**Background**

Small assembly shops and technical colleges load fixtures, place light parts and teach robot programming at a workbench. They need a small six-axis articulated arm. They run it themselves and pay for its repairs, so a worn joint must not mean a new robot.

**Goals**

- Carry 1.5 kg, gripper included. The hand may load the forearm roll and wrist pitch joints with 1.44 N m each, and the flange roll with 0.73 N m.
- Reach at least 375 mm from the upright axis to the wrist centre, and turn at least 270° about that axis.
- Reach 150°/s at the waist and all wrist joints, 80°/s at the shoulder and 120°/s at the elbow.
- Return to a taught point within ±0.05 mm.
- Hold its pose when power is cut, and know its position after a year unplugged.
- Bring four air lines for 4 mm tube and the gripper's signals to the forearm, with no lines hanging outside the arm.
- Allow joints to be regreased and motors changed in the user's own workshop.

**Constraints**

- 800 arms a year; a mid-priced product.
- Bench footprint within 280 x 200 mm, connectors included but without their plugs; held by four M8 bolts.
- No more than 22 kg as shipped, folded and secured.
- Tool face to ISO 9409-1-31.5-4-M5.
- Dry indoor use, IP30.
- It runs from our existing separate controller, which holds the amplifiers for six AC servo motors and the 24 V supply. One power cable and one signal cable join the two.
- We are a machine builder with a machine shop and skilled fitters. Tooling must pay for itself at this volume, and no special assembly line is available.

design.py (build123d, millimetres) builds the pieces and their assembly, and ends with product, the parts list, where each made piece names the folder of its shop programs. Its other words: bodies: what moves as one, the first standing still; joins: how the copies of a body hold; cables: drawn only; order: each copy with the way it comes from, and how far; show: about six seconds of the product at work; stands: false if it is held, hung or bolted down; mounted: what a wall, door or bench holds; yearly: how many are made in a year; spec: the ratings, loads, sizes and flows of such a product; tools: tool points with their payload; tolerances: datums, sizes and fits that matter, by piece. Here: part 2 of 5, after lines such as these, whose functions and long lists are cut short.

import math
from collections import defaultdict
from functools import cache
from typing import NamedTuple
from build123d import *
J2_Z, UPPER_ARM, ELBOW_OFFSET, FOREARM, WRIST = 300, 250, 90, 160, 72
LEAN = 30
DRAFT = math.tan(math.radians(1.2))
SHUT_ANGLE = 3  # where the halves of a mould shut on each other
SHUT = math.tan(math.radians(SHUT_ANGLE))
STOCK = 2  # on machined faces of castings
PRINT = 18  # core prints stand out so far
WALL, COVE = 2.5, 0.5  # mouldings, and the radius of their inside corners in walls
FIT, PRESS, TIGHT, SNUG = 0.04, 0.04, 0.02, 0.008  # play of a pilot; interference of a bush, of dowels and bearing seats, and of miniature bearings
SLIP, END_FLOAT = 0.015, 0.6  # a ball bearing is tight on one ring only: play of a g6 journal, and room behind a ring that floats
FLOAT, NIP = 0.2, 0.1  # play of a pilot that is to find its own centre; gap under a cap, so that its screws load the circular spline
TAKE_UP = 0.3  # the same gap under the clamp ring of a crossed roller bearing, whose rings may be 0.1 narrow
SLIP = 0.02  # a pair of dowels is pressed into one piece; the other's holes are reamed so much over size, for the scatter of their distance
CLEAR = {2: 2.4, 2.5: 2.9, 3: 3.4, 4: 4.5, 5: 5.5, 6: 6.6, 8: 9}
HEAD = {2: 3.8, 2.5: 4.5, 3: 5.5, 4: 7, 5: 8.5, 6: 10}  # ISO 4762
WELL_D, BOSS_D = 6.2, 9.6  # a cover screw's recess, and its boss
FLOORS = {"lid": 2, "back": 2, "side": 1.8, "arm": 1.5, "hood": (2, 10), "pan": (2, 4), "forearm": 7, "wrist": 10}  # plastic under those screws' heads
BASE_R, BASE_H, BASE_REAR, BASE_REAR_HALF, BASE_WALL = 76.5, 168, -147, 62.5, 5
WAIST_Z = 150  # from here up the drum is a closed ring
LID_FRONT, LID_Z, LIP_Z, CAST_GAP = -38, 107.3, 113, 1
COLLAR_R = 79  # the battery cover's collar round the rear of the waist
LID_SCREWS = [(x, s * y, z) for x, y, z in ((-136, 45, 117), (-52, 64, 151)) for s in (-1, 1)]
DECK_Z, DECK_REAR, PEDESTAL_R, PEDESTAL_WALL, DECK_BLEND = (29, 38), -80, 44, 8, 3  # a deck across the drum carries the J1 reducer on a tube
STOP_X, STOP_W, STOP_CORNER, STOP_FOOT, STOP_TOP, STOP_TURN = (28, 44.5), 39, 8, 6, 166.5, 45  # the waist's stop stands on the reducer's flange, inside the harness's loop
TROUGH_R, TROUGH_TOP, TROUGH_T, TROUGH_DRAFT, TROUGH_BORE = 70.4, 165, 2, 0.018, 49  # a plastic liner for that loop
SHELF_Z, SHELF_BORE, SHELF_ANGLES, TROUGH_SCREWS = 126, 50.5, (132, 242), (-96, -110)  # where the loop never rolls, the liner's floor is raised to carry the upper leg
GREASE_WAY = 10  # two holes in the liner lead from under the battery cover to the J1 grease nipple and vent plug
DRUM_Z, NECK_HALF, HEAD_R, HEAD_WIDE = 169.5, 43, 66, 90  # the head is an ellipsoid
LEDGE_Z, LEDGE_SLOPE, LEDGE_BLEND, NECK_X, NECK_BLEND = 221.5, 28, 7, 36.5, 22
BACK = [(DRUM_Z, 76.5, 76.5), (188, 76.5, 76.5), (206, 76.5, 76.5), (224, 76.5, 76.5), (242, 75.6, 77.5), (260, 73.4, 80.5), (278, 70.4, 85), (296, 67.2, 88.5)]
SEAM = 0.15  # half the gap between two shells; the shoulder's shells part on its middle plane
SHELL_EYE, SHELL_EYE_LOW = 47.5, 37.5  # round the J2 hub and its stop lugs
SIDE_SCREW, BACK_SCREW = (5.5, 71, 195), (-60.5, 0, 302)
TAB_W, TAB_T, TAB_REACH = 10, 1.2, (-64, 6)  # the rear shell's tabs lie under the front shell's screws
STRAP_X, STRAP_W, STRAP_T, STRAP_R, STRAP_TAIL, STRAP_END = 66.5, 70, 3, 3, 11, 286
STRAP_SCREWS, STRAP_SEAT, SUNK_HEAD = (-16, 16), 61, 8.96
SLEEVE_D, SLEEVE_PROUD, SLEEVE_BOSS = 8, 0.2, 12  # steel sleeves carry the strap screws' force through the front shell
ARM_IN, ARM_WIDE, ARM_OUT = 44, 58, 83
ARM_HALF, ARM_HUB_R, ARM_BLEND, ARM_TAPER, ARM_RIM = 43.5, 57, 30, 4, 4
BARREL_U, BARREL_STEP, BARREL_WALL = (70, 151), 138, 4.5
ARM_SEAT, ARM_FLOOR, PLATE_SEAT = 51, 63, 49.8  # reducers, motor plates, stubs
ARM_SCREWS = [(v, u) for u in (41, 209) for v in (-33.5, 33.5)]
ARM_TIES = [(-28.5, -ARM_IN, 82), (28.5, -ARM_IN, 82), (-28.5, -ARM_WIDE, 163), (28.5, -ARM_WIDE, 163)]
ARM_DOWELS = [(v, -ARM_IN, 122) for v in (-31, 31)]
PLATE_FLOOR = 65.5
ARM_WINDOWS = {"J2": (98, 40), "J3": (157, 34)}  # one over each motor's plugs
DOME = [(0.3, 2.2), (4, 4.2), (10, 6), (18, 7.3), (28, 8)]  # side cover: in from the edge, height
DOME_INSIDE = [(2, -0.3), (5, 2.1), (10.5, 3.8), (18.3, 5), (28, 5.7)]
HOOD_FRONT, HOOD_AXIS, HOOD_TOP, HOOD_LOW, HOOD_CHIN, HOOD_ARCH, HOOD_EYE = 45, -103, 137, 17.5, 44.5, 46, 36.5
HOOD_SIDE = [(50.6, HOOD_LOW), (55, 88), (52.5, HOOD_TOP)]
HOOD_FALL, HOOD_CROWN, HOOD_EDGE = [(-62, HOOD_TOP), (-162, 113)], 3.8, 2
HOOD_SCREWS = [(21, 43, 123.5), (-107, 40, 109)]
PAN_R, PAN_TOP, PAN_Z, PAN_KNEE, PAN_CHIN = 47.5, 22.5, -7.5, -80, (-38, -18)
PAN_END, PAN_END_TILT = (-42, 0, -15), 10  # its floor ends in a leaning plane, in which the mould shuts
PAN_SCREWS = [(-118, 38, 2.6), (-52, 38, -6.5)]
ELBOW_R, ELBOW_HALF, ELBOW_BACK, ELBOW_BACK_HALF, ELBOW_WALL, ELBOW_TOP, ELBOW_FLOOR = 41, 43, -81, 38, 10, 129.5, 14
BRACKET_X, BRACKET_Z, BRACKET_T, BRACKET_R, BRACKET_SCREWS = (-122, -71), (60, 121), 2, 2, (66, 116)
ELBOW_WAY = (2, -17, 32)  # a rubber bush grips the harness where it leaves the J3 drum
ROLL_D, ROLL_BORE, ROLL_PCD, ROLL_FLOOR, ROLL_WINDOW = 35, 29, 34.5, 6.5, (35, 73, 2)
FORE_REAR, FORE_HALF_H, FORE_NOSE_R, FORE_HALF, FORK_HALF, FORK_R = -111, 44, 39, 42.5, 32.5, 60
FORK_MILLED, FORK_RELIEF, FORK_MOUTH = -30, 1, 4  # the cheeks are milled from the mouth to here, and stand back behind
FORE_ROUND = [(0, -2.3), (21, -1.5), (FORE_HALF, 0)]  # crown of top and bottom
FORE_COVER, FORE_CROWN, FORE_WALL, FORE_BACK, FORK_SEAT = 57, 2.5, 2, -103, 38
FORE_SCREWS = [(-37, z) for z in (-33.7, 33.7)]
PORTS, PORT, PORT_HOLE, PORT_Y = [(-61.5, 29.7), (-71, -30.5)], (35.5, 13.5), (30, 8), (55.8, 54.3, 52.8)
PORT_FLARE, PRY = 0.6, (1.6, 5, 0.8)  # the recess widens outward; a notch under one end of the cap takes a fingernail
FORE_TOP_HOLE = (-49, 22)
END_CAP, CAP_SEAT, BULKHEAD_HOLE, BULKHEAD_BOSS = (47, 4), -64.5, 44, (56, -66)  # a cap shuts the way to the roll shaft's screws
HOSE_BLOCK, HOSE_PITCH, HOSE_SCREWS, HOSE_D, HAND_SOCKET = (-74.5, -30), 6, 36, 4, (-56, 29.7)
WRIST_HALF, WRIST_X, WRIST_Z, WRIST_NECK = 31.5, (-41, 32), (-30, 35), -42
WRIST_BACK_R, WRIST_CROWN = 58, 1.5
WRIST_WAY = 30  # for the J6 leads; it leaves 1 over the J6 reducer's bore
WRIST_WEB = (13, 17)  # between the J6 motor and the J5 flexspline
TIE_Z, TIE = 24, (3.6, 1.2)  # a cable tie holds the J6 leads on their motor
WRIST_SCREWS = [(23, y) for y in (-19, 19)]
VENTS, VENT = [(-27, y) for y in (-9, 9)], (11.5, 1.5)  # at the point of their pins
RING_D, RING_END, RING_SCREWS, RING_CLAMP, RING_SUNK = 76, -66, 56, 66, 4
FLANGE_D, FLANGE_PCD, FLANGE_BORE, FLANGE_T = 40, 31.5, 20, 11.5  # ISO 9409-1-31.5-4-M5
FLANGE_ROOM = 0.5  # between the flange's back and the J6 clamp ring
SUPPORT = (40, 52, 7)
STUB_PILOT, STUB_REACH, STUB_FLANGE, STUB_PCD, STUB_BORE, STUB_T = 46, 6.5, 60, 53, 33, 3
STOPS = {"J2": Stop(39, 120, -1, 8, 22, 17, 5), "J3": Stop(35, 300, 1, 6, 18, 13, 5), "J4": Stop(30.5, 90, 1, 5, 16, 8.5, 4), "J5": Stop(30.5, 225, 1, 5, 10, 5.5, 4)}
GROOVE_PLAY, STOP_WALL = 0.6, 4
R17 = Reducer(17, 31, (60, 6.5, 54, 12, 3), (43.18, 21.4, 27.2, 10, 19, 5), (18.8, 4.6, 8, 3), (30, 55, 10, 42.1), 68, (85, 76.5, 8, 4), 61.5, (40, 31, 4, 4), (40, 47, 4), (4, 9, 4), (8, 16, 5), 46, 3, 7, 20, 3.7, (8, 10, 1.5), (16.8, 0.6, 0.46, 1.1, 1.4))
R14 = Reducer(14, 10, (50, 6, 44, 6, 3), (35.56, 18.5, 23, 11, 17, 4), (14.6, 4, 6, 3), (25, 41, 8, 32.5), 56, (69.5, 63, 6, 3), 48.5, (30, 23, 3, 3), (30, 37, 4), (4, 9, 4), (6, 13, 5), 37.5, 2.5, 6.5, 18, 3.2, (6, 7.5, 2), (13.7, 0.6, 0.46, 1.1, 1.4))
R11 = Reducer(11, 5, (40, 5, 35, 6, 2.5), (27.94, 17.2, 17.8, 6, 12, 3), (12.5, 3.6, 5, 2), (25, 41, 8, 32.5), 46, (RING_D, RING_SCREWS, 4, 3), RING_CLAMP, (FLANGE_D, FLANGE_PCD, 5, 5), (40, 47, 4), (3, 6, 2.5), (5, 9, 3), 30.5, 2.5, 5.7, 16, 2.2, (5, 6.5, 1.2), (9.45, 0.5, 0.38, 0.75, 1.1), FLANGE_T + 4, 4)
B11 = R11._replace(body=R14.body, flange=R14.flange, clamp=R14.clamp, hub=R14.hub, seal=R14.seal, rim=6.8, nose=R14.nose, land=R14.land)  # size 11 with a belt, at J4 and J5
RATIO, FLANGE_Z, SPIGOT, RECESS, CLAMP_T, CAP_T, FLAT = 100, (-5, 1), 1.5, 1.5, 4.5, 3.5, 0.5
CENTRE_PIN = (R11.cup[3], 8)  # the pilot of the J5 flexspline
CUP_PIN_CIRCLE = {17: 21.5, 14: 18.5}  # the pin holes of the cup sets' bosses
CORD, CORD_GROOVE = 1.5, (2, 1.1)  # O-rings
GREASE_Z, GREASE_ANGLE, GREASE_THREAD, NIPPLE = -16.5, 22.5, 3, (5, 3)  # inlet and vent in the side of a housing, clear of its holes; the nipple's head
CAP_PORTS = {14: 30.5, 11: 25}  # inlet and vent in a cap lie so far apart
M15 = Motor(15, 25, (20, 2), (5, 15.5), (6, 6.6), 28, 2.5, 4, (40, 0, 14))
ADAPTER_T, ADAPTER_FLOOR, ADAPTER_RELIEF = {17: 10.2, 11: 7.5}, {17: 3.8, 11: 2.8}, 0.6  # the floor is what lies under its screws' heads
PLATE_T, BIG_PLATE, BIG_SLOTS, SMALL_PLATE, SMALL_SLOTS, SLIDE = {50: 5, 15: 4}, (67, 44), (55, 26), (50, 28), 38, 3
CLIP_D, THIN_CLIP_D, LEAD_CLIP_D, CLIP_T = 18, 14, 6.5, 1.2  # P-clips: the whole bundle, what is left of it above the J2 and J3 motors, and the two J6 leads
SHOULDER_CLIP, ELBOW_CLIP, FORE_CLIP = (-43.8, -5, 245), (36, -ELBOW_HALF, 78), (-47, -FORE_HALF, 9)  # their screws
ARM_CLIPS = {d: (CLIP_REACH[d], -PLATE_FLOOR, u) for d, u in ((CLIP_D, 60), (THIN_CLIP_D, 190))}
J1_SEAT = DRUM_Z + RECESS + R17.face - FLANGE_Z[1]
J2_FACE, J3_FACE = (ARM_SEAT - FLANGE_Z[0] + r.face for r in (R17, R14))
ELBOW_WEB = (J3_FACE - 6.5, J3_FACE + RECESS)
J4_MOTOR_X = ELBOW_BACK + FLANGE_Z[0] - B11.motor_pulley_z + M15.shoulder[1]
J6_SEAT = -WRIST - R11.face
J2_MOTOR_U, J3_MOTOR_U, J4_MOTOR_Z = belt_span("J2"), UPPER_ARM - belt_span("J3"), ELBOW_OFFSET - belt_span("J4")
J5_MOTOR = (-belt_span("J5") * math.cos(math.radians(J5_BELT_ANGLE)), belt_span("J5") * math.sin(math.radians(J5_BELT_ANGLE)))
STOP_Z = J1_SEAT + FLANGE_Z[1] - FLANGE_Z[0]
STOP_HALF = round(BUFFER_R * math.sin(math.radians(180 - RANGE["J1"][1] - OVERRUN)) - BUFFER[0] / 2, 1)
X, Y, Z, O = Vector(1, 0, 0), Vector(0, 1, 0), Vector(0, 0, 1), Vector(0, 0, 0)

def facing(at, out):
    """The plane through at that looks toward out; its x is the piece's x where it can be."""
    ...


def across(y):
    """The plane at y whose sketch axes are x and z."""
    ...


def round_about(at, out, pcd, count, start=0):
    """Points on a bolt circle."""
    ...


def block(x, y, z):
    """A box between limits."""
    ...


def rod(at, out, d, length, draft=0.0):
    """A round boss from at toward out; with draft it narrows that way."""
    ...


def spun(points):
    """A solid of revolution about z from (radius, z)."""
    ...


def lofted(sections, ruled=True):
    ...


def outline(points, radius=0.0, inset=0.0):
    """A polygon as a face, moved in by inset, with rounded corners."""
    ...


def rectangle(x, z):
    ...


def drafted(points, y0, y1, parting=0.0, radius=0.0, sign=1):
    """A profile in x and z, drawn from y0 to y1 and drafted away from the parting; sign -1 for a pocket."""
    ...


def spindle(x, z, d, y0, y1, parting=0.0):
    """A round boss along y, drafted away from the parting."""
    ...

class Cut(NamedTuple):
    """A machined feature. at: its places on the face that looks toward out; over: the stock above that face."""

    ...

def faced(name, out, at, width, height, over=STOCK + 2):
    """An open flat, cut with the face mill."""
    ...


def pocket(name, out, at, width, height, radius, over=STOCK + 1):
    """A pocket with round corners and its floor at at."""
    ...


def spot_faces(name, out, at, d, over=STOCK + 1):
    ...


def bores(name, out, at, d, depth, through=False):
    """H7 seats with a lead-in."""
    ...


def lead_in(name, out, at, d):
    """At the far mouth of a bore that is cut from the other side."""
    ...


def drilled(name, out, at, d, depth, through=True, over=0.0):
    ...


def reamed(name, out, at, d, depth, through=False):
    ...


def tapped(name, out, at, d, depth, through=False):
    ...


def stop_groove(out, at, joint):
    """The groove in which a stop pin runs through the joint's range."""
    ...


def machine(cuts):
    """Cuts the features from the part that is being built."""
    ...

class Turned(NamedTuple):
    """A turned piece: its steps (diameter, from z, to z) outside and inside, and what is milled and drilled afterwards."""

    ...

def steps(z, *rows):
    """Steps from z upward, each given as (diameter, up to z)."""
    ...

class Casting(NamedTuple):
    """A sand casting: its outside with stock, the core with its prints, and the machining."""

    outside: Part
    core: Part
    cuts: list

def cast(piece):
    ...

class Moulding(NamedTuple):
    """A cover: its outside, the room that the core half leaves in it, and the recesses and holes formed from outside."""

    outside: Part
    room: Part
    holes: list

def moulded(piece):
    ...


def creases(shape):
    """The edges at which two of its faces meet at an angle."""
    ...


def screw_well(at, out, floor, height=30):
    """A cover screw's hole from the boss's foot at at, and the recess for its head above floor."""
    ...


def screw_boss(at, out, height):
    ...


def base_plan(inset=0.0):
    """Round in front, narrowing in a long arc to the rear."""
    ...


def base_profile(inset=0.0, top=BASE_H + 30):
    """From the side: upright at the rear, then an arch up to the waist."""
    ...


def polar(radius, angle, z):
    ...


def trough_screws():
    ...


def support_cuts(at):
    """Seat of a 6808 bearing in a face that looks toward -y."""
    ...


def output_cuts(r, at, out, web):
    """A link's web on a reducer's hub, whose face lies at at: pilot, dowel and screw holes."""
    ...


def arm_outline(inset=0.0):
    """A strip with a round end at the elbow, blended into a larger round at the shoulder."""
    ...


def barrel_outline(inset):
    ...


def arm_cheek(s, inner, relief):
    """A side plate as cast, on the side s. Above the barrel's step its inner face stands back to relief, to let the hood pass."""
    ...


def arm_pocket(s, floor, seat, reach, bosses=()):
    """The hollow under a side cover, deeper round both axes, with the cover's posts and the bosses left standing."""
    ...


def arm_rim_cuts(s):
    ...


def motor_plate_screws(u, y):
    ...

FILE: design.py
def arm_cuts():
    cuts = arm_rim_cuts(1)
    for joint, r, u in (("J2", R17, 0), ("J3", R14, UPPER_ARM)):
        at = (0, ARM_SEAT, u)
        cuts += [
            spot_faces(f"{joint} reducer seat", Y, [at], r.flange[0] + 0.6),
            bores(f"{joint} reducer bore", Y, [at], r.body, ARM_SEAT - ARM_IN, True),
            tapped(f"{joint} reducer screws", Y, round_about(at, Y, *r.flange[1:3], 180 / r.flange[2]), r.flange[3], ARM_SEAT - ARM_IN - 1, True),
        ]
    low, high = J2_MOTOR_U - BIG_PLATE[1] / 2 - SLIDE - 1, J3_MOTOR_U + BIG_PLATE[1] / 2 + SLIDE + 1
    cuts.append(pocket("motor plate seat", Y, (0, ARM_FLOOR, (low + high) / 2), BIG_PLATE[0] + 3, high - low, 6, STOCK + 0.5))
    cuts.append(tapped("motor plate screws", Y, motor_plate_screws(J2_MOTOR_U, ARM_FLOOR) + motor_plate_screws(J3_MOTOR_U, ARM_FLOOR), 4, 8, True))
    return cuts + [
        faced("joint face, upper", -Y, (0, -ARM_WIDE, 165), 100, 70, STOCK + 0.5),
        pocket("joint face, lower", -Y, (0, -ARM_IN, BARREL_STEP - 39.7), 116, 80, 10, ARM_WIDE - ARM_IN + STOCK + 0.5),
        tapped("side plate screws", -Y, ARM_TIES, 5, 12),
        reamed("side plate dowels", -Y, ARM_DOWELS, 5 - TIGHT, 6),
    ]


@cache
def arm_casting():
    end, inset = -ARM_WIDE - STOCK, 0.4
    with BuildPart() as outside:
        add(arm_cheek(1, ARM_IN + 1, ARM_WIDE))
        add(lofted([across(y) * barrel_outline(inset + DRAFT * (ARM_WIDE - y) / 1.2) for y in (end, ARM_WIDE + 1)]))
        add(drafted(rectangle((-60, 60), (40, BARREL_STEP - STOCK)), end - 1, -ARM_IN - STOCK, -ARM_IN - STOCK, sign=-1), mode=Mode.SUBTRACT)
    with BuildPart() as core:
        with BuildPart():  # the barrel holds both motors
            add(lofted([across(y) * barrel_outline(inset + BARREL_WALL + DRAFT * (ARM_WIDE - y) / 1.2) for y in (end - PRINT, ARM_FLOOR - 8)]))
            for v, y, u in ARM_TIES + ARM_DOWELS:
                add([rod((v, y - STOCK, u), Y, 13, 20), block((v, math.copysign(50, v)), (y - STOCK, y + 17), (u - 5, u + (20 if u > BARREL_U[1] else 5)))], mode=Mode.SUBTRACT)
        add(arm_pocket(1, ARM_FLOOR + STOCK, ARM_SEAT + STOCK, BARREL_U[0] - 5))
        for u in (J2_MOTOR_U + 0.5, J3_MOTOR_U + 1):
            add(lofted([across(y) * outline(rectangle((-22, 22), (u - 22.5, u + 22.5)), 4) for y in (40, 70)]))
        add([rod((0, ARM_IN - STOCK - PRINT, u), Y, r.body - 2 * STOCK, 40) for r, u in ((R17, 0), (R14, UPPER_ARM))])
    return Casting(outside.part, core.part, arm_cuts())


@cache
def make_upper_arm():
    return cast(arm_casting())


# Each stub's seat, in the frame of the link that holds it; the y of that link's inner face; the stop pin's angle there
STUBS = {"J2": (Vector(0, -PLATE_SEAT, 0), ARM_IN, STOPS["J2"].angle - LEAN), "J3": (Vector(0, -PLATE_SEAT, UPPER_ARM), ARM_IN, STOPS["J3"].angle - LEAN), "J5": (Vector(0, -FORK_SEAT, 0), FORK_HALF, STOPS["J5"].angle)}


def stop_pin_end(joint):
    (at, inner, angle), stop = STUBS[joint], STOPS[joint]
    return round_about((at.X, -inner - stop.held, at.Z), -Y, 2 * stop.radius, 1, angle)[0]


def stub_cuts(joint, seat, bore, depth, behind=0):
    """Where a stub and a stop pin go into a plate, from -y; behind is the stock that is still on its inner face."""
    (at, inner, angle), stop = STUBS[joint], STOPS[joint]
    return [
        spot_faces("stub seat", -Y, [at], seat, max(STOCK + 3, at.Y - stop_pin_end(joint).Y + STOCK + 0.5)),
        bores("stub bore", -Y, [at], bore, depth, True),
        tapped("stub screws", -Y, round_about(at, -Y, STUB_PCD, 4, angle + 45), 3, -at.Y - inner + behind, True),
        reamed("stop pin", -Y, [stop_pin_end(joint)], stop.d - TIGHT, stop.held + behind, True),
    ]


def tie_seats():
    return [Vector(v, y - 7, u) for v, y, u in ARM_TIES]


def side_plate_cuts():
    web = PLATE_SEAT - ARM_IN
    return [
        faced("inner face", Y, (0, -ARM_IN, UPPER_ARM / 2 - 7), 2 * ARM_HUB_R + 4, UPPER_ARM + 2 * ARM_HUB_R, STOCK + 0.5),
        pocket("joint face, upper", Y, (0, -ARM_WIDE, BARREL_STEP + 30), 116, 60, 10, ARM_WIDE - ARM_IN + 1),
        drilled("tie screws", Y, ARM_TIES, CLEAR[5], 9),
        reamed("dowels", Y, ARM_DOWELS, 5 + SLIP, 8, True),
        *arm_rim_cuts(-1),
        *(spot_faces("stop pin boss", -Y, [stop_pin_end(joint)], STOPS[joint].d + 2 * STOP_WALL + 1, PLATE_FLOOR + stop_pin_end(joint).Y) for joint in ("J2", "J3")),
        *(cut for joint in ("J2", "J3") for cut in stub_cuts(joint, STUB_FLANGE + 1, STUB_PILOT + FLOAT, web)),
        spot_faces("tie screw seats", -Y, tie_seats(), 12),
        tapped("lower clip screw", -Y, [ARM_CLIPS[CLIP_D]], 3, 7),
        tapped("upper clip screw", -Y, [ARM_CLIPS[THIN_CLIP_D]], 3, PLATE_FLOOR - ARM_WIDE, True),
    ]


@cache
def side_plate_casting():
    with BuildPart() as outside:
        add(arm_cheek(-1, ARM_IN - STOCK, ARM_WIDE - 0.3))
        add(drafted(rectangle((0.5 - ARM_HALF, ARM_HALF - 0.5), (BARREL_STEP - 1, BARREL_STEP + 59)), -ARM_WIDE, STOCK - ARM_WIDE, -ARM_WIDE))
    with BuildPart() as core:
        bosses = [rod(stop_pin_end(joint) - Y * STOCK, Y, STOPS[joint].d + 2 * STOP_WALL, STOPS[joint].held) for joint in ("J2", "J3")]
        add(arm_pocket(-1, PLATE_FLOOR, PLATE_SEAT + STOCK, BARREL_STEP - 6, [*bosses, rod(ARM_CLIPS[CLIP_D], Y, 11, PLATE_FLOOR - PLATE_SEAT, -DRAFT)]))
        add([rod((0, -ARM_IN + STOCK + PRINT, u), -Y, d, 45) for u, d in ((0, STUB_PILOT - 2 * STOCK), *ARM_WINDOWS.values(), (UPPER_ARM, STUB_PILOT - 2 * STOCK))])
    return Casting(outside.part, core.part, side_plate_cuts())


@cache
def make_side_plate():
    return cast(side_plate_casting())


# ======================================================================== elbow block


def bracket_screws(s):
    return [Vector(ELBOW_BACK + ELBOW_WALL / 2, s * ELBOW_BACK_HALF, z) for z in BRACKET_SCREWS]


def j4_plate_screws(x):
    return [Vector(x, s * SMALL_SLOTS / 2, J4_MOTOR_Z) for s in (-1, 1)]


def elbow_cuts():
    (w0, w1), front, back = ELBOW_WEB, (HOOD_FRONT, 0, ELBOW_OFFSET), (ELBOW_BACK, 0, ELBOW_OFFSET)
    cuts = []
    for s in (1, -1):
        hood, pan = Vector(HOOD_SCREWS[0][0], s * ELBOW_HALF, HOOD_SCREWS[0][2]), [Vector(x, s * y, z) for x, y, z in PAN_SCREWS]
        cuts += [
            faced("side", s * Y, (0, s * ELBOW_HALF, 44), 100, 180, STOCK + 0.5),
            pocket("bracket seat", s * Y, (ELBOW_BACK + 6, s * ELBOW_BACK_HALF, 70), 44, 140, 10, STOCK + 0.5),
            spot_faces("lower cover posts", s * Y, pan, 14, STOCK + 0.5),
            tapped("cover, bracket and clip screws", s * Y, [hood, *pan, *bracket_screws(s), *[ELBOW_CLIP] * (s < 0)], 3, 7.5),
        ]
    return cuts + [
        spot_faces("web", Y, [(0, w1, 0)], R14.body + 4),
        *output_cuts(R14, (0, J3_FACE, 0), Y, J3_FACE - w0 + STOCK),
        spot_faces("hub screw seats", -Y, [(0, w0, 0)], 32),
        *support_cuts((0, -ELBOW_HALF, 0)),
        stop_groove(-Y, (0, -ELBOW_HALF, 0), "J3"),
        spot_faces("J4 front face", X, [front], 2 * HOOD_EYE + 2, STOCK + 2),
        bores("J4 front bearing seat", X, [front], SUPPORT[1] - TIGHT, SUPPORT[2]),
        stop_groove(X, front, "J4"),
        pocket("motor plate seat", -X, (J4_MOTOR_X, 0, J4_MOTOR_Z), 76, 50, 10, STOCK + 3),
        tapped("motor plate screws", -X, j4_plate_screws(J4_MOTOR_X), 3, 7),
        pocket("motor window", -X, (ELBOW_BACK + ELBOW_WALL + 2.5, 0, J4_MOTOR_Z + 0.5), M15.side + 2, M15.side + 5, 4, 24),
        spot_faces("J4 reducer seat", -X, [back], B11.flange[0] + 0.6, 14),
        bores("J4 reducer bore", -X, [back], B11.body + FLOAT, ELBOW_WALL + 2, True),
        tapped("J4 reducer screws", -X, round_about(back, -X, *B11.flange[1:3], 30), 3, 7),
    ]


@cache
def elbow_casting():
    half, back_half, (w0, w1) = ELBOW_HALF + STOCK, ELBOW_BACK_HALF + STOCK, ELBOW_WEB
    back, (hx, _, hz) = ELBOW_BACK - STOCK, HOOD_SCREWS[0]
    with BuildPart() as outside:
        add(spindle(0, 0, 2 * ELBOW_R + 1.5, -half, half))
        add(drafted(rectangle((ELBOW_R - ELBOW_WALL, ELBOW_R + 0.5), (0, ELBOW_TOP)), -half, half))
        # Behind the hood: back wall, roof, floor and a keel that carries the lower cover's posts
        add(drafted(rectangle((back, ELBOW_BACK + ELBOW_WALL + 1), (ELBOW_FLOOR, ELBOW_TOP - 0.5)), -back_half, back_half))
        add(drafted(rectangle((back + 3, ELBOW_R - 3), (ELBOW_TOP - 6, ELBOW_TOP - 0.2)), -30, 30))
        add(drafted(rectangle((back + 3, -30), (ELBOW_FLOOR + 0.3, ELBOW_FLOOR + 6.5)), -34, 34))
        add(drafted(rectangle((J4_MOTOR_X - STOCK, back + 2), (J4_MOTOR_Z - 7, J4_MOTOR_Z + 7)), -25, 25))
        (x0, _, z0), (x1, _, z1) = PAN_SCREWS
        add(drafted([(x0, z0 - 2), (PAN_KNEE, z0 - 2), (x1, z1 - 1), (-38, z1 - 1), (-36, ELBOW_FLOOR + 2), (back, ELBOW_FLOOR + 2), (x0, z0 + 3)], -2.5, 2.5))
        add([spindle(x, z, 9.4, -back_half, back_half) for x, _, z in PAN_SCREWS])
        add(spindle(hx, hz, 11, -half, half))
        with BuildPart():  # the J4 bearing's boss shows through the hood's front
            add(rod((ELBOW_R - 3, 0, ELBOW_OFFSET), X, 2 * HOOD_EYE - 2, 12))
            add(drafted(rectangle((0, HOOD_FRONT + STOCK + 0.5), (0, 150)), -half, half), mode=Mode.INTERSECT)
    with BuildPart() as core:
        add(rod((0, w1 + STOCK, 0), Y, R14.body + 12, half - w1 + PRINT - STOCK))
        add(rod((0, -half - PRINT, 0), Y, SUPPORT[1] - 2 * STOCK - 1, half + PRINT + w0 - STOCK))
        add(rod((0, 11 - ELBOW_HALF, 0), Y, 2 * ELBOW_R - 10, ELBOW_HALF - 11 + w0 - STOCK))
        add(rod((*ELBOW_WAY[:2], 15), Z, ROLL_BORE - 0.04, 30))  # harness way
        add(rod((ELBOW_R - ELBOW_WALL - 1, 0, ELBOW_OFFSET), X, SUPPORT[1] - 2 * STOCK - 1, 18 + PRINT))
        add(rod((back - PRINT, 0, ELBOW_OFFSET), X, B11.body - 2 * STOCK, ELBOW_WALL + 4 + PRINT))
    return Casting(outside.part, core.part, elbow_cuts())


@cache
def make_elbow_block():
    return cast(elbow_casting())


# ======================================================================== forearm


def fore_outline(inset=0.0, rear=0.0):
    """Tapers a little from the roll joint to a round nose."""
    r, a = FORE_NOSE_R - inset, math.atan2(FORE_HALF_H - FORE_NOSE_R, -FORE_REAR)
    x, (tx, tz) = FORE_REAR + rear, (r * math.sin(a), r * math.cos(a))
    h = tz + (tx - x) * math.tan(a)
    return Wire([Edge.make_line((x, -h), (tx, -tz)), Edge.make_three_point_arc((tx, -tz), (r, 0), (tx, tz)), Edge.make_line((tx, tz), (x, h)), Edge.make_line((x, h), (x, -h))])


def j5_plate_screws(y):
    return [Vector(J5_MOTOR[0] + s * SMALL_SLOTS / 2, y, J5_MOTOR[1]) for s in (-1, 1)]


def hand_screws(y):
    """Two for the hose block, one for the hand socket."""
    return [Vector(HOSE_BLOCK[0] + s * HOSE_SCREWS / 2, y, HOSE_BLOCK[1]) for s in (-1, 1)] + [Vector(HAND_SOCKET[0] + 2, y, HAND_SOCKET[1] - 9)]


def forearm_cuts():
    web, rear, seat, room = FORK_SEAT - FORK_HALF, (FORE_REAR, 0, 0), (0, FORK_SEAT, 0), 2 * STOPS["J5"].radius + STOPS["J5"].d + 2
    cuts = []
    for s in (1, -1):
        cuts += [
            faced("cover face", s * Y, (-37, s * FORE_HALF, 0), 164, 100, STOCK + 0.5),
            tapped("cover screws", s * Y, [(x, s * FORE_HALF, z) for x, z in FORE_SCREWS], 3, 6),
        ]
    return cuts + [
        spot_faces("trunnion seat", Y, [seat], room, 5),
        lead_in("trunnion bore", Y, [seat], STUB_PILOT),
        tapped("trunnion screws", Y, round_about(seat, Y, STUB_PCD, 4, 45), 3, web + STOCK, True),
        pocket("motor plate seat", Y, (J5_MOTOR[0], FORK_SEAT, J5_MOTOR[1]), SMALL_PLATE[0] + 4, SMALL_PLATE[1] + 1, 4, 5),
        tapped("motor plate screws", Y, j5_plate_screws(FORK_SEAT), 3, web, True),
        *stub_cuts("J5", room, STUB_PILOT, 2 * FORK_SEAT, STOCK),
        tapped("hose block, hand socket and clip", -Y, [*hand_screws(-FORE_HALF), FORE_CLIP], 3, 8)._replace(drilled=FORE_HALF - FORK_HALF + 2),
        faced("roll face", -X, rear, 100, 104, STOCK + 1.5),
        bores("roll shaft pilot", -X, [rear], SUPPORT[0], RECESS),
        drilled("roll shaft screws", -X, round_about((FORE_REAR + RECESS, 0, 0), -X, ROLL_PCD, 6), CLEAR[3], FORE_BACK - FORE_REAR),
        reamed("roll shaft dowel", -X, round_about((FORE_REAR + RECESS, 0, 0), -X, ROLL_PCD, 1, 90), 3, FORE_BACK - FORE_REAR, True),
        reamed("stop pin", -X, [(FORE_REAR, 0, STOPS["J4"].radius)], STOPS["J4"].d - TIGHT, FORE_BACK - FORE_REAR + 1.5, True),
        spot_faces("counterbore for the screws", X, [(FORE_BACK, 0, 0)], 42),
        spot_faces("counterbore for the end cap", X, [(CAP_SEAT, 0, 0)], END_CAP[0], 12),
        *(pocket("cheek", X, (FORK_MILLED, s * (FORK_HALF - 10), 0), 20, 2 * FORE_HALF_H + 20, 10, FORE_NOSE_R + 2 - FORK_MILLED) for s in (-1, 1)),
        tapped("tool cable clip", Z, [(*FORE_TOP_HOLE, FORE_HALF_H + 0.5)], 3, 13.5, True),
    ]


@cache
def forearm_casting():
    (_, d0), (y1, d1), (y2, d2) = FORE_ROUND
    rows = [(0, d0), (y1, d1), (y2 + STOCK, d2 + 0.17)]
    with BuildPart() as outside:
        for s in (-1, 1):
            add(lofted([across(s * y) * fore_outline(d, DRAFT * y - STOCK - 1) for y, d in rows], False))
    with BuildPart() as core:
        add(lofted([across(y) * outline(rectangle((FORE_BACK + 1.5, -40), (-38, 38)), 4) for y in (-FORK_HALF, FORK_HALF)]))
        add([rod((0, -40, 0), Y, 2 * FORK_R + 9, 80), rod(X * BULKHEAD_BOSS[1], X, BULKHEAD_BOSS[0], 16)], mode=Mode.SUBTRACT)
        with BuildPart():  # the fork's gap, with stock on the cheeks and a lead-in at the mouth
            wide, tight, mouth = FORK_HALF + FORK_RELIEF, FORK_HALF - STOCK, FORE_NOSE_R - FORK_MOUTH
            side = [(-FORK_R - 1, wide), (FORK_MILLED, wide), (FORK_MILLED + 3, tight), (mouth - 3, tight), (mouth + 7, wide + 2), (FORK_R + 1, wide + 2)]
            extrude(outline(side + [(x, -y) for x, y in side[::-1]]), amount=FORK_R + 1, both=True)
            add(rod((0, -FORE_HALF, 0), Y, 2 * FORK_R, 2 * FORE_HALF), mode=Mode.INTERSECT)
        add(rod((-80, 0, 0), X, BULKHEAD_HOLE, 40))
        add(rod((FORE_REAR - STOCK - PRINT, 0, 0), X, ROLL_BORE - 2, 40))
        add(rod((0, -FORE_HALF - PRINT, 0), Y, STUB_PILOT - 2 * STOCK, 2 * (FORE_HALF + PRINT)))
        # Windows for the J5 motor and for the harness
        x, z = J5_MOTOR
        add(lofted([across(y) * outline(rectangle((x - 15, x + 15), (z - 13.8, z + 13.8)), 3) for y in (20, FORE_HALF + PRINT)]))
        add(lofted([across(y) * outline(rectangle((FORE_BACK + 2, BULKHEAD_BOSS[1] - 0.3), (-19, 36)), 4) for y in (-FORE_HALF - PRINT, -20)]))
    return Casting(outside.part, core.part, forearm_cuts())


@cache
def make_forearm():
    return cast(forearm_casting())

# ======================================================================== wrist housing


def wrist_cuts():
    (x0, x1), top, side = WRIST_X, WRIST_Z[1], WRIST_HALF - SUPPORT[2]
    web, deck = WRIST_WEB[1], J6_SEAT + R11.spline[1] + ADAPTER_T[11] + 0.3
    return [
        bores("J6 reducer bore", -Z, [(0, 0, WRIST_NECK)], R11.body, deck - WRIST_NECK),
        tapped("J6 reducer screws", -Z, round_about((0, 0, WRIST_NECK), -Z, RING_SCREWS, 4, 45), 3, 7.5),
        pocket("J6 motor pocket", Z, (0, (WRIST_WEB[0] - 22) / 2, deck - 0.5), 34, WRIST_WEB[0] + 22, 5, top - deck + 0.5),
        pocket("room for the cable tie", Z, (0, 0, TIE_Z - 3), 34, 2 * WRIST_WEB[0] + 5, 5, top - TIE_Z + 3),
        pocket("rear pocket", Z, (x0 + 13, 0, deck - 0.5), 20, 44, 5, top - deck + 0.5),
        pocket("front pocket", Z, (x1 - 13, 0, deck - 0.5), 20, 2 * WRIST_WEB[0], 5, top - deck + 0.5),
        tapped("cover screws", Z, [(x, y, top) for x, y in WRIST_SCREWS], 3, 7),
        bores("trunnion bearing seat", Y, [(0, WRIST_HALF, 0)], SUPPORT[1] - TIGHT, SUPPORT[2]),
        spot_faces("relief for the inner ring", Y, [(0, side - 0.6, 0)], 47, 0.7),
        spot_faces("room for the cup", Y, [(0, web + 0.2, 0)], R11.cup[0] + 2, side - web),
        spot_faces("flexspline seat", Y, [(0, web, 0)], R11.cup[0] + 2, 0.3),
        reamed("centring pin", Y, [(0, web, 0)], CENTRE_PIN[0] - TIGHT, web - WRIST_WEB[0], True),
        tapped("flexspline screws", Y, round_about((0, web, 0), Y, R11.cup[4], 6, 30), R11.cup[5], web - WRIST_WEB[0], True),
        *support_cuts((0, -WRIST_HALF, 0)),
        spot_faces("relief for the inner ring", -Y, [(0, 0.6 - side, 0)], 47, 0.7),
        spot_faces("harness way", -Y, [(0, -19, 0)], WRIST_WAY, side - 19),
        stop_groove(-Y, (0, -WRIST_HALF, 0), "J5"),
    ]


@cache
def make_wrist_housing():
    with BuildPart() as wrist:
        add(block(WRIST_X, (-WRIST_HALF, WRIST_HALF), WRIST_Z))
        add(rod((0, 0, WRIST_NECK), Z, 2 * WRIST_HALF - 1, WRIST_Z[0] - WRIST_NECK))
        machine(wrist_cuts())
    return wrist.part


def stop_block_cuts():
    foot, flank = STOP_Z + STOP_FOOT, STOP_W / 2 + 4 - STOP_HALF
    return [
        *(pocket("flank", Z, (sum(STOP_X) / 2, s * (STOP_HALF + flank), foot), STOP_X[1] - STOP_X[0] + 2 * flank, 2 * flank, 8, STOP_TOP - foot) for s in (-1, 1)),
        Cut("groove", Z, [Z * STOP_TOP], 17, STOP_TOP - STOP_Z + 0.5, arc=(R17.body / 2 + FLOAT / 2 - 8.5, -40, 40), name="seat on the reducer"),
        drilled("screw holes", Z, [p for p in flange_screws(R17, foot) if p.X > STOP_X[0]], CLEAR[R17.flange[3]], STOP_FOOT),
    ]


@cache
def make_stop_block():
    """It hugs the J1 reducer under two of the flange's screws; the turntable's buffer meets its flanks"""
    with BuildPart() as stop:
        with BuildSketch(Plane.XY.offset(STOP_Z)):
            with Locations((sum(STOP_X) / 2, 0)):
                RectangleRounded(STOP_X[1] - STOP_X[0], STOP_W, STOP_CORNER)
        extrude(amount=STOP_TOP - STOP_Z)
        machine(stop_block_cuts())
    return stop.part


# ======================================================================== covers, moulded


@cache
def battery_cover_moulding():
    gap, rise = BASE_WALL + CAST_GAP, BASE_H - LID_Z
    with BuildPart() as outside:
        add(lofted([Pos(0, 0, z) * base_plan(gap + DRAFT * (z - LID_Z) / 2) for z in (LID_Z, BASE_H)]))
        with BuildPart(mode=Mode.INTERSECT):
            extrude(across(0) * base_profile(), amount=90, both=True)
            add(rod(Z * WAIST_Z, Z, 2 * COLLAR_R, BASE_H - 0.5 - WAIST_Z, DRAFT))
        add([rod((0, 0, LID_Z + 30), Z, 2 * BASE_R + 0.4, rise, -DRAFT / 2), block((LID_FRONT, 90), (-90, 90), (0, 200)), rod((0, 0, 0), Z, 2 * BASE_R, LID_Z + 31)], mode=Mode.SUBTRACT)
    with BuildPart() as room:
        extrude(across(0) * base_profile(WALL), amount=90, both=True)
        with BuildSketch(across(0)):  # the rear lip thins a little toward its edge
            lip = BASE_REAR + WALL + 0.2
            Polygon((lip, LIP_Z), (lip - 15 * SHUT, LIP_Z - 15), (lip + 3, LIP_Z - 15), (lip + 3, LIP_Z), align=None)
        extrude(amount=90, both=True)
        add([rod(p, Z, BOSS_D - 0.6, 14, -SHUT) for p in LID_SCREWS], mode=Mode.SUBTRACT)
    return Moulding(outside.part, room.part, [screw_well(p, Z, FLOORS["lid"]) for p in LID_SCREWS])


@cache
def make_battery_cover():
    return moulded(battery_cover_moulding())


def trough_radius(z, wall=0.0):
    return TROUGH_R - TROUGH_DRAFT * (TROUGH_TOP - z) - wall


def under_shelf(top):
    """A sector that widens downward, so that the mould can shut on its sides."""
    a, b = SHELF_ANGLES
    sector = Wire.make_polygon([O, polar(100, a, 0), polar(100, (a + b) / 2, 0), polar(100, b, 0)])
    shift = polar(-SHUT / math.sin(math.radians((b - a) / 2)), (a + b) / 2, 0)
    return lofted([Pos(shift * (SHELF_Z - z) + Z * z) * sector for z in (0, top)])


def trough_body(wall):
    """A tub; under the shelf it is cut away, and the harness comes in there."""
    floor, top = DECK_Z[1] + wall, TROUGH_TOP + wall
    with BuildPart() as tub:
        add(spun([(0, floor), (trough_radius(floor, wall), floor), (trough_radius(top, wall), top), (0, top)]))
        fillet(tub.edges().sort_by(Axis.Z)[0], 3.5 - wall)
        add(under_shelf(SHELF_Z - TROUGH_T + wall), mode=Mode.SUBTRACT)
    return tub.part


@cache
def trough_moulding():
    """The waist's loop springs out against its smooth wall and rolls on its floor"""
    with BuildPart() as room:
        add(trough_body(TROUGH_T))
        add(rod(Z * (DECK_Z[1] - 1), Z, 2 * TROUGH_BORE, TROUGH_TOP - DECK_Z[1], -TROUGH_DRAFT) - under_shelf(SHELF_Z))
        add(rod(Z * (SHELF_Z + 1), -Z, 2 * SHELF_BORE, SHELF_Z - DECK_Z[1] + 2, SHUT))
    return Moulding(trough_body(0), room.part, [rod(p - Z * 0.3, Z, CLEAR[3], TROUGH_T + 0.3) for p in trough_screws()])


def trough_cuts():
    """The ways to the J1 grease ports lie across the draw, so they are drilled."""
    z = J1_SEAT + FLANGE_Z[1] - GREASE_Z
    ways = [polar(-1, s * GREASE_ANGLE, 0) for s in (-1, 1)]
    return [drilled("grease ways", way, [way * trough_radius(z) + Z * z], GREASE_WAY, 2 * TROUGH_T, over=1) for way in ways]


@cache
def make_cable_trough():
    with BuildPart() as trough:
        add(moulded(trough_moulding()))
        machine(trough_cuts())
    return trough.part


def above_ledge(wall):
    return Pos(0, 0, LEDGE_Z) * Rot(0, LEDGE_SLOPE, 0) * block((-250, 250), (-120, 120), (-wall, 250))


def arm_ways(wall, way):
    """What is cut from each side of the shoulder, above the ledge, for the arm's plates; the flats are drafted toward way in x."""
    half, lean = NECK_HALF - wall, 1.2 * DRAFT
    sides = [Solid.extrude(outline([(-way * 20, s * (half + 20 * lean)), (way * 100, s * (half - 100 * lean)), (way * 100, s * 110), (-way * 20, s * 110)]), Z * 400) for s in (-1, 1)]
    ways = [(side & above_ledge(wall)).solid() for side in sides]
    return [way.fillet(LEDGE_BLEND + wall, [min(way.edges(), key=lambda e: (e.center() - Z * LEDGE_Z).length)]) for way in ways]


def shoulder_back(wall):
    """The drum flows into the head: ellipses, one above the other."""
    r, wide = HEAD_R - wall, HEAD_WIDE - wall
    rows = [(z - 3 * (z == DRUM_Z), a - wall, b - wall) for z, a, b in BACK]
    rows += [(J2_Z + r * math.sin(t), r * math.cos(t), wide * math.cos(t)) for t in map(math.radians, (12, 27, 42, 57, 72, 86))]
    with BuildPart() as back:
        add(lofted([Wire([Edge.make_ellipse(b + 0.01, a, Plane((0, 0, z), Y, Z))]) for z, a, b in rows], False))
        add(arm_ways(wall, -1), mode=Mode.SUBTRACT)
    return back.part


def shell_tab(s):
    """Runs along the draw from the rear shell's wall to the side screw on the side s, and ends in a fork"""
    (sx, sy, sz), (root, tip), lean = SIDE_SCREW, TAB_REACH, 0.009

    def along_draw(y0, y1, width, ends, grow):
        sections = [Plane.YZ.offset(t) * outline(rectangle(sorted((s * y0, s * y1)), (-width / 2, width / 2)), 0, -grow * t) for t in ends]
        return Pos(sx, 0, sz) * Rot(0, 45, 0) * lofted(sections)

    with BuildPart() as tab:
        add(along_draw(sy - TAB_T + 0.03, sy - 0.03, TAB_W, (root, tip), -lean))
        add(shoulder_back(WALL / 2), mode=Mode.INTERSECT)
        add(along_draw(sy - 4, sy + 4, CLEAR[3], (-CLEAR[3] / 2, tip + 1), lean), mode=Mode.SUBTRACT)
    return tab.part


def shell_eye(pull):
    """The window round the J2 hub, through both sides of a shell. It is round toward the pull; from there its edges and ends open out"""
    plane, reach = Plane(Z * J2_Z, -pull, Y), 70
    x, y = -SHELL_EYE * math.sin(math.radians(SHUT_ANGLE)), SHELL_EYE * math.cos(math.radians(SHUT_ANGLE))
    with BuildPart() as eye:
        with BuildSketch(plane):
            with BuildLine():
                ThreePointArc((x, y), (-SHELL_EYE, 0), (x, -y))
                Polyline((x, -y), (x + reach, -y - reach * SHUT), (x + reach, y + reach * SHUT), (x, y))
            make_face()
        extrude(amount=reach, both=True)
        with BuildSketch(Plane(plane.origin, plane.x_dir, plane.y_dir)):
            ends = [(t, NECK_HALF + 0.5 + (t + SHELL_EYE) * SHUT) for t in (-reach, reach)]
            Polygon(*[(t, -half) for t, half in ends], *ends[::-1], align=None)
        extrude(amount=reach, both=True, mode=Mode.INTERSECT)
    return eye.part


@cache
def rear_shell_moulding():
    """Drawn from its mould up and to the rear, at 45 degrees."""
    with BuildPart() as outside:
        add(shoulder_back(0))
        add(block((-100, -SEAM), (-100, 100), (DRUM_Z, 400)), mode=Mode.INTERSECT)
        add(tabs := [shell_tab(s) for s in (-1, 1)])
    with BuildPart() as room:
        add(shoulder_back(WALL))
        add(block((-100, 3), (-100, 100), (0, 400)), mode=Mode.INTERSECT)
        fillet([e for e in creases(room.part) if e.center().X < 2 and e.center().Z > DRUM_Z], COVE * WALL)
        with BuildPart():
            add(shell_eye((Z - X).normalized()))
            add(Pos(0, 0, J2_Z) * Rot(0, 45 + SHUT_ANGLE, 0) * block((-90, 90), (-90, 90), (-90, -SHELL_EYE_LOW)), mode=Mode.SUBTRACT)
        add([Solid.make_cone(4.5, 12.5, 7, facing(BACK_SCREW, -X)), *tabs], mode=Mode.SUBTRACT)
    return Moulding(outside.part, room.part, [])


def rear_shell_cuts():
    """The screw lies across the draw, so its recess is drilled."""
    floor = Vector(BACK_SCREW) - X * FLOORS["back"]
    return [spot_faces("counterbore", -X, [floor], WELL_D, 6), drilled("screw hole", -X, [floor], CLEAR[3], FLOORS["back"])]


@cache
def make_rear_shell():
    with BuildPart() as shell:
        add(moulded(rear_shell_moulding()))
        machine(rear_shell_cuts())
    return shell.part


def shoulder_front(wall):
    r, x, slope = HEAD_R - wall, NECK_X - wall, math.tan(math.radians(LEDGE_SLOPE))
    ledge = lambda at: LEDGE_Z - at * slope - wall * math.hypot(1, slope)
    with BuildPart() as front:
        with BuildSketch(across(0)) as side:
            Polygon((-10, DRUM_Z - 4 - 10 * SHUT), (85, DRUM_Z - 4 + 85 * SHUT), (85, ledge(85)), (x, ledge(x)), (x, J2_Z), (-10, J2_Z), align=None)
            fillet(side.vertices().sort_by_distance((x, ledge(x), 0))[0], NECK_BLEND + wall)
        extrude(amount=90, both=True)
        add(rod(O, Z, 2 * (BASE_R - wall), 400), mode=Mode.INTERSECT)
        with BuildSketch(Plane.YZ) as head:
            with Locations((0, J2_Z)):
                Ellipse(HEAD_WIDE - wall, r)
                Rectangle(2 * NECK_HALF + 6, 80, align=(Align.CENTER, Align.MIN), mode=Mode.INTERSECT)
        add(Solid.revolve(head.sketch.face().rotate(Axis((0, 0, J2_Z), Y), -90), 360, Axis((0, 0, J2_Z), Y)))
        add(arm_ways(wall, 1), mode=Mode.SUBTRACT)
        add(block((-3, 100), (-100, 100), (0, 400)), mode=Mode.INTERSECT)
        fillet([e for e in creases(front.part) if abs(e.center().X - x) < 0.1 and abs(e.center().Y) < 1], COVE * WALL + wall)  # under the head
    return front.part


@cache
def front_shell_moulding():
    sx, sy, sz = SIDE_SCREW
    with BuildPart() as outside:
        add(shoulder_front(0))
        add([rod((STRAP_SEAT, y, J2_Z), X, SLEEVE_BOSS, STRAP_X - SLEEVE_PROUD - STRAP_SEAT, DRAFT) for y in STRAP_SCREWS])  # round the strap's sleeves
        add(block((SEAM, 100), (-100, 100), (0, 400)), mode=Mode.INTERSECT)
        add(Pos(0, 0, DRUM_Z - 0.4) * Rot(0, -0.7, 0) * block((-20, 100), (-100, 100), (-20, 0)), mode=Mode.SUBTRACT)
    with BuildPart() as room:
        add(shoulder_front(WALL))
        fillet([e for e in creases(room.part) if e.center().X > 0 and e.center().Z > DRUM_Z], COVE * WALL)
        add(shell_eye(X))
        add([rod((STRAP_SEAT, y, J2_Z), X, SLEEVE_BOSS - 0.6, 5, -DRAFT) for y in STRAP_SCREWS], mode=Mode.SUBTRACT)
        for s in (-1, 1):  # pads for the side screws run out along the draw
            add(lofted([Plane.YZ.offset(x) * outline(rectangle(sorted((s * (sy - 0.009 * (x - sx)), s * 80)), (sz - h, sz + h))) for x, h in ((SEAM, 4.6), (25, 5))]), mode=Mode.SUBTRACT)
    holes = [rod((STRAP_SEAT - 0.3, y, J2_Z), X, SLEEVE_D - 1.5 * PRESS, 9) for y in STRAP_SCREWS]
    return Moulding(outside.part, room.part, holes + [screw_well((sx, s * sy, sz), s * Y, FLOORS["side"]) for s in (-1, 1)])


@cache
def make_front_shell():
    return moulded(front_shell_moulding())


@cache
def arm_cover_moulding():
    """Its rim lies on y = 0, the dome rises toward -y."""
    with BuildPart() as outside:
        add(lofted([across(-h) * arm_outline(ARM_TAPER + d) for d, h in ((0, 0), DOME[0])]))
        add(lofted([across(-h) * arm_outline(ARM_TAPER + d) for d, h in DOME], False))
    with BuildPart() as room:
        add(lofted([across(-h) * arm_outline(ARM_TAPER + d) for d, h in DOME_INSIDE], False))
        add([screw_boss((v, 0, u), -Y, 6) for v, u in ARM_SCREWS], mode=Mode.SUBTRACT)
    return Moulding(outside.part, room.part, [screw_well((v, 0, u), -Y, FLOORS["arm"]) for v, u in ARM_SCREWS])


@cache
def make_arm_cover():
    return moulded(arm_cover_moulding())


def hood_body(wall):
    """The near half of the hood: crowned side, round rear, and a crowned top that falls to the rear."""
    (r0, z0), (r1, z1), (r2, z2) = HOOD_SIDE

    def side_view(y):
        drop, lean = wall + 0.9 * DRAFT * y + (HOOD_CROWN - 0.9 * DRAFT * 56) * (y / 56) ** 2, DRAFT * y
        below = (12 + lean - SHUT * y) * bool(wall)
        (ax, az), (cx, cz) = [(x, z - drop) for x, z in HOOD_FALL]
        front, low, chin, r = HOOD_FRONT - wall - lean, HOOD_LOW + lean - below, HOOD_CHIN + lean - 5 - below, HOOD_ARCH + lean - 1 - below
        p, q = (-math.sqrt(r * r - low * low), low), (math.sqrt(r * r - chin * chin), chin)
        edges = [Edge.make_tangent_arc((ax, az), (-1, 0), (cx, cz)), Edge.make_line((cx, cz), (cx, low)), Edge.make_line((cx, low), p), Edge.make_three_point_arc(p, (-r / 2, r * math.sqrt(0.75)), q)]
        return across(-y) * Wire(edges + [Edge.make_line(a, b) for a, b in zip([q, (front, chin), (front, az)], [(front, chin), (front, az), (ax, az)])])

    with BuildPart() as hood:
        arc = Edge.make_three_point_arc((wall - r0, z0), (wall - r1, z1), (wall - r2, z2))
        with BuildSketch(Plane.YZ.offset(HOOD_AXIS)) as section:
            with BuildLine():
                add(arc)
                Polyline((wall - r2, z2), (wall - r2 + 0.5, z2 + 5), (0, z2 + 5), (0, z0 - 14), (wall - r0 + 1.8, z0 - 14), (wall - r0, z0))
            make_face()
        extrude(amount=160, dir=X)
        add(Solid.revolve(section.sketch.face(), 90, Axis((HOOD_AXIS, 0, 0), -Z)))
        add(lofted([side_view(y) for y in (0, 28, 56)], False), mode=Mode.INTERSECT)
        if wall:
            fillet([e for e in creases(hood.part) if e.center().Y < -1 and e.center().Z > HOOD_CHIN], COVE * wall)
        else:
            fillet([e for e in hood.edges() if e.center().Y < -30 and e.center().Z > HOOD_FALL[1][1]], HOOD_EDGE)
        # The chin falls a little toward the seam, and the mould shuts in its plane
        add(Pos(0, -r2, HOOD_CHIN) * Rot(-SHUT_ANGLE, 0, -SHUT_ANGLE) * block((0, 60), (-10, 70), (-40, 0)), mode=Mode.SUBTRACT)
    return hood.part


@cache
def hood_moulding():
    """The near half; the far half is its mirror image."""
    seats = [(x, -y, z) for x, y, z in HOOD_SCREWS]
    with BuildPart() as outside:
        add(hood_body(0))
        add(block((-200, 100), (-80, -SEAM), (0, 200)), mode=Mode.INTERSECT)
    with BuildPart() as room:
        add(hood_body(WALL))
        add(rod((HOOD_FRONT - 8, 0, ELBOW_OFFSET), X, 2 * HOOD_EYE, 12))
        add([screw_boss(p, -Y, 16) for p in seats], mode=Mode.SUBTRACT)
    return Moulding(outside.part, room.part, [screw_well(p, -Y, floor) for p, floor in zip(seats, FLOORS["hood"])])


def pan_body(wall):
    """The near half of the tray under the hood's rear."""
    r, top = PAN_R - wall, PAN_TOP + 6 * bool(wall)
    side = [(-160, PAN_Z), (PAN_KNEE, PAN_Z), PAN_CHIN, (-20, PAN_CHIN[1]), (-20, top + wall), (-160, top + wall)]
    with BuildPart() as pan:
        with BuildSketch(Plane.XY.offset(-30)):
            with Locations((HOOD_AXIS, 0)):
                Circle(r)
                Rectangle(90, 2 * r, align=(Align.MIN, Align.CENTER))
        extrude(amount=70)
        add(lofted([across(-y) * outline(side, 2 * wall, wall + DRAFT * y) for y in (-1 if wall else SEAM, 50)]), mode=Mode.INTERSECT)
        add(rod((0, 2, 0), -Y, 2 * (ARM_HALF + 0.4 - 3 * bool(wall)), 54, -DRAFT), mode=Mode.SUBTRACT)
        add(Pos(PAN_END) * Rot(0, PAN_END_TILT, -SHUT_ANGLE) * block((0, 30), (-60, 10), (-20, 20)), mode=Mode.SUBTRACT)
    return pan.part


@cache
def pan_moulding():
    seats = [(x, -y, z) for x, y, z in PAN_SCREWS]
    with BuildPart() as room:
        add(pan_body(WALL))
        fillet([e for e in creases(room.part) if e.center().Y < -PAN_R / 2 and e.center().Z < 0 and e.center().X < -PAN_R], COVE * WALL)
        add([screw_boss(p, -Y, 12) for p in seats], mode=Mode.SUBTRACT)
    return Moulding(pan_body(0), room.part, [screw_well(p, -Y, floor) for p, floor in zip(seats, FLOORS["pan"])])


def mirrored(piece):
    return Moulding(piece.outside.mirror(Plane.XZ), piece.room.mirror(Plane.XZ), [hole.mirror(Plane.XZ) for hole in piece.holes])


@cache
def make_near_hood():
    return moulded(hood_moulding())


@cache
def make_far_hood():
    return moulded(mirrored(hood_moulding()))


@cache
def make_near_lower_cover():
    return moulded(pan_moulding())


@cache
def make_far_lower_cover():
    return moulded(mirrored(pan_moulding()))


def oblong(at, size, y0, y1, draft=0.0):
    """A round-ended shape along x, from -y0 to -y1; with draft it widens outward."""
    def wire(y):
        r, half = size[1] / 2 + draft * (y - y0), (size[0] - size[1]) / 2
        ends = [Edge.make_three_point_arc((s * half, -s * r), (s * (half + r), 0), (s * half, s * r)) for s in (1, -1)]
        return across(-y) * Pos(*at) * Wire([ends[0], Edge.make_line((half, r), (-half, r)), ends[1], Edge.make_line((-half, -r), (half, -r))])
    return lofted([wire(y0), wire(y1)])


def fore_cover_body(wall):
    top, foot = FORE_COVER - wall, FORE_HALF - bool(wall)
    with BuildPart() as cover:
        add(lofted([across(-y) * fore_outline(wall + 0.1 * (y - FORE_HALF), wall + 0.1 * (y - FORE_HALF)) for y in (foot, FORE_COVER + 1)]))
        with BuildSketch(Plane.YZ):
            with BuildLine():
                low = top - FORE_CROWN * (50 / FORE_HALF_H) ** 2
                ThreePointArc((-low, -50), (-top, 0), (-low, 50))
                Polyline((-low, 50), (-30, 50), (-30, -50), (-low, -50))
            make_face()
        extrude(amount=130, both=True, mode=Mode.INTERSECT)
        if not wall:
            fillet(cover.faces().sort_by(Axis.Y)[0].edges(), 1.2)
    return cover.part


@cache
def fore_cover_moulding(ports=True):
    """The near cover has two ports for the hand's hoses and leads; the far one is its plain mirror image."""
    seats = [(x, -FORE_HALF, z) for x, z in FORE_SCREWS]
    holes = [screw_well(p, -Y, FLOORS["forearm"]) for p in seats]
    with BuildPart() as room:
        add(fore_cover_body(FORE_WALL))
        fillet([e for e in creases(room.part) if e.center().Y < -FORE_HALF], COVE * FORE_WALL)
        add([screw_boss(p, -Y, 16) for p in seats], mode=Mode.SUBTRACT)
        for at in PORTS * ports:
            add(oblong(at, (PORT[0] + 3.5, PORT[1] + 3.5), PORT_Y[2], FORE_COVER, DRAFT), mode=Mode.SUBTRACT)
            holes += [oblong(at, PORT, PORT_Y[1], FORE_COVER + 2, PORT_FLARE), oblong(at, PORT_HOLE, PORT_Y[2] - 0.3, PORT_Y[1] + 0.1)]
    return Moulding(fore_cover_body(0), room.part, holes)


@cache
def make_near_forearm_cover():
    return moulded(fore_cover_moulding())


@cache
def make_far_forearm_cover():
    return moulded(mirrored(fore_cover_moulding(False)))


@cache
def port_cap_moulding():
    """A soft plug; the bead on its hollow stem snaps behind the cover's wall."""
    top, seat, behind = PORT_Y
    grown = lambda by: (PORT_HOLE[0] + 2 * by, PORT_HOLE[1] + 2 * by)
    with BuildPart() as outside:
        add(oblong((0, 0), (PORT[0] - 1.6, PORT[1] - 1.6), seat, top, -0.1))
        add(block((-PORT[0] / 2, 0.8 + PRY[0] - PORT[0] / 2), (-seat - PRY[2], -seat), (-PRY[1] / 2, PRY[1] / 2)), mode=Mode.SUBTRACT)
        add(oblong((0, 0), PORT_HOLE, behind, seat))
        add(oblong((0, 0), grown(-0.3), behind - 1.4, behind, 0.5))
    with BuildPart() as room:
        add(oblong((0, 0), grown(-1.3), behind - 2, seat, -DRAFT))
    return Moulding(outside.part, room.part, [])


@cache
def make_port_cap():
    return moulded(port_cap_moulding())


def wrist_cover_body(wall):
    z0 = WRIST_Z[1] - bool(wall)
    plan = rectangle(WRIST_X, (-WRIST_HALF, WRIST_HALF))
    with BuildPart() as cover:
        add(lofted([Pos(0, 0, z) * outline(plan, 0, wall + 1.5 * DRAFT * (z - WRIST_Z[1])) for z in (z0, WRIST_BACK_R + 2)]))
        r, half = WRIST_BACK_R - wall, WRIST_HALF + 1
        crown = Wire([Edge.make_three_point_arc((0, -half, WRIST_CROWN - r), (0, 0, -r), (0, half, WRIST_CROWN - r)), *Wire.make_polygon([(0, half, WRIST_CROWN - r), (0, half, 0), (0, -half, 0), (0, -half, WRIST_CROWN - r)], close=False).edges()])
        add(Solid.revolve(Face(crown), 360, Axis.Y), mode=Mode.INTERSECT)
    return cover.part


@cache
def wrist_cover_moulding():
    seats = [(x, y, WRIST_Z[1]) for x, y in WRIST_SCREWS]
    with BuildPart() as room:
        add(wrist_cover_body(FORE_WALL))
        fillet([e for e in creases(room.part) if e.center().Z > WRIST_Z[1]], COVE * FORE_WALL)
        add([screw_boss(p, Z, 24) for p in seats], mode=Mode.SUBTRACT)
    vents = [Pos(x, y, 0) * Rot(-90, 0, 0) * oblong((0, 0), VENT, 42, 60, SHUT) for x, y in VENTS]
    return Moulding(wrist_cover_body(0), room.part, vents + [screw_well(p, Z, FLOORS["wrist"]) for p in seats])


@cache
def make_wrist_cover():
    return moulded(wrist_cover_moulding())


# ======================================================================== turned pieces


def on_circle(z, pcd, count, start=0):
    return round_about((0, 0, z), Z, pcd, count, start)


def sunk(out, at, d, depth, through):
    """Counterbores for cap screws, and their holes."""
    return [spot_faces("counterbores", out, [p - out * depth for p in at], HEAD[d] + 0.5, depth + 0.1), drilled("screw holes", out, at, CLEAR[d], through)]


def side_ports(r):
    """Grease inlet and vent in the side of a housing, as (place, way out); the belt-driven sizes 14 and 11 have theirs in the cap"""
    radius = {R17: (r.body - FIT) / 2, R11: RING_D / 2}.get(r)
    return [(way * radius + Z * GREASE_Z, way) for way in (X.rotate(Axis.Z, s * GREASE_ANGLE) for s in (1, -1) if radius)]


def cap_ports(r):
    return on_circle(r.spline[1] + CAP_T, CAP_PORTS[r.size], 2, 270) if r.size in CAP_PORTS else []


def reducer_housing(r):
    """Carries circular spline and crossed roller bearing on one axis; its shoulder meets the outer ring only. That of J6 is the bare ring over the flange."""
    (od, _, pcd, count, thread), low, pilot, relief = r.spline, r.roller_low - SPIGOT + TAKE_UP, r.body - FIT, r.roller[3] + 2.5
    inside = steps(low, (r.roller[1], r.roller_top), *[(relief, r.roller_top + 1)] * (r.room < relief), (r.room, 0), (od, r.rim - CORD_GROOVE[1]), (od + 2 * CORD_GROOVE[0], r.rim))
    cuts = [tapped("circular spline screws", Z, on_circle(0, pcd, count), thread, 2.5 * thread), tapped("clamp ring screws", -Z, clamp_screws(r, low), 3, 8)]
    cuts += [tapped("grease ports", way, [at], GREASE_THREAD, 5)._replace(drilled=at.dot(way) - r.room / 2 + 0.5) for at, way in side_ports(r)]
    if r is R11:
        neck = WRIST_NECK - J6_SEAT
        return Turned(steps(low, (RING_D, neck), (pilot, r.rim)), inside, cuts + [drilled("mounting holes", -Z, flange_screws(r, low), CLEAR[3], neck - low)])
    outside = steps(low, (pilot, FLANGE_Z[0]), (r.flange[0], FLANGE_Z[1]), (pilot, r.rim))
    return Turned(outside, inside, cuts + [drilled("mounting holes", Z, flange_screws(r, FLANGE_Z[1]), CLEAR[r.flange[3]], FLANGE_Z[1] - FLANGE_Z[0])])


def flange_screws(r, z):
    return on_circle(z, *r.flange[1:3], 180 / r.flange[2])


def clamp_screws(r, z):
    return on_circle(z, r.clamp, 4 if r is R11 else 6)


def clamp_ring(r):
    """Presses the split outer ring shut and holds the lip seal; of steel, but for the thick one of J6"""
    seat, spigot = r.roller_low - SPIGOT, (r.roller[1] - FIT, r.roller_low)
    low = RING_END - J6_SEAT if r is R11 else r.seal_seat - r.seal[2]
    room = [(FLANGE_D + 2 * FLANGE_ROOM, r.face + FLANGE_T + FLANGE_ROOM)] * (r is R11)
    inside = steps(low, (r.seal[1], r.seal_seat), *room, (r.roller[3] + 2.5, r.roller_low))
    if r is R11:
        return Turned(steps(low, (RING_D, seat), spigot), inside, sunk(-Z, clamp_screws(r, low) + flange_screws(r, low), 3, RING_SUNK, seat - low))
    outside = steps(low, (r.seal[1] + 5, seat - CLAMP_T), (r.body - 0.6, seat), spigot)
    return Turned(outside, inside, [drilled("screw holes", -Z, clamp_screws(r, seat - CLAMP_T), CLEAR[3], CLAMP_T)])


def cup_screws(r, z):
    return on_circle(z, r.cup[4], 6, 30)


def cup_pins(r, z):
    """Midway between the screws. A flexspline's holes are reamed to match those of its hub, so that the dowels bear without play."""
    return on_circle(z, CUP_PIN_CIRCLE[r.size], 2) if r.keyed else []
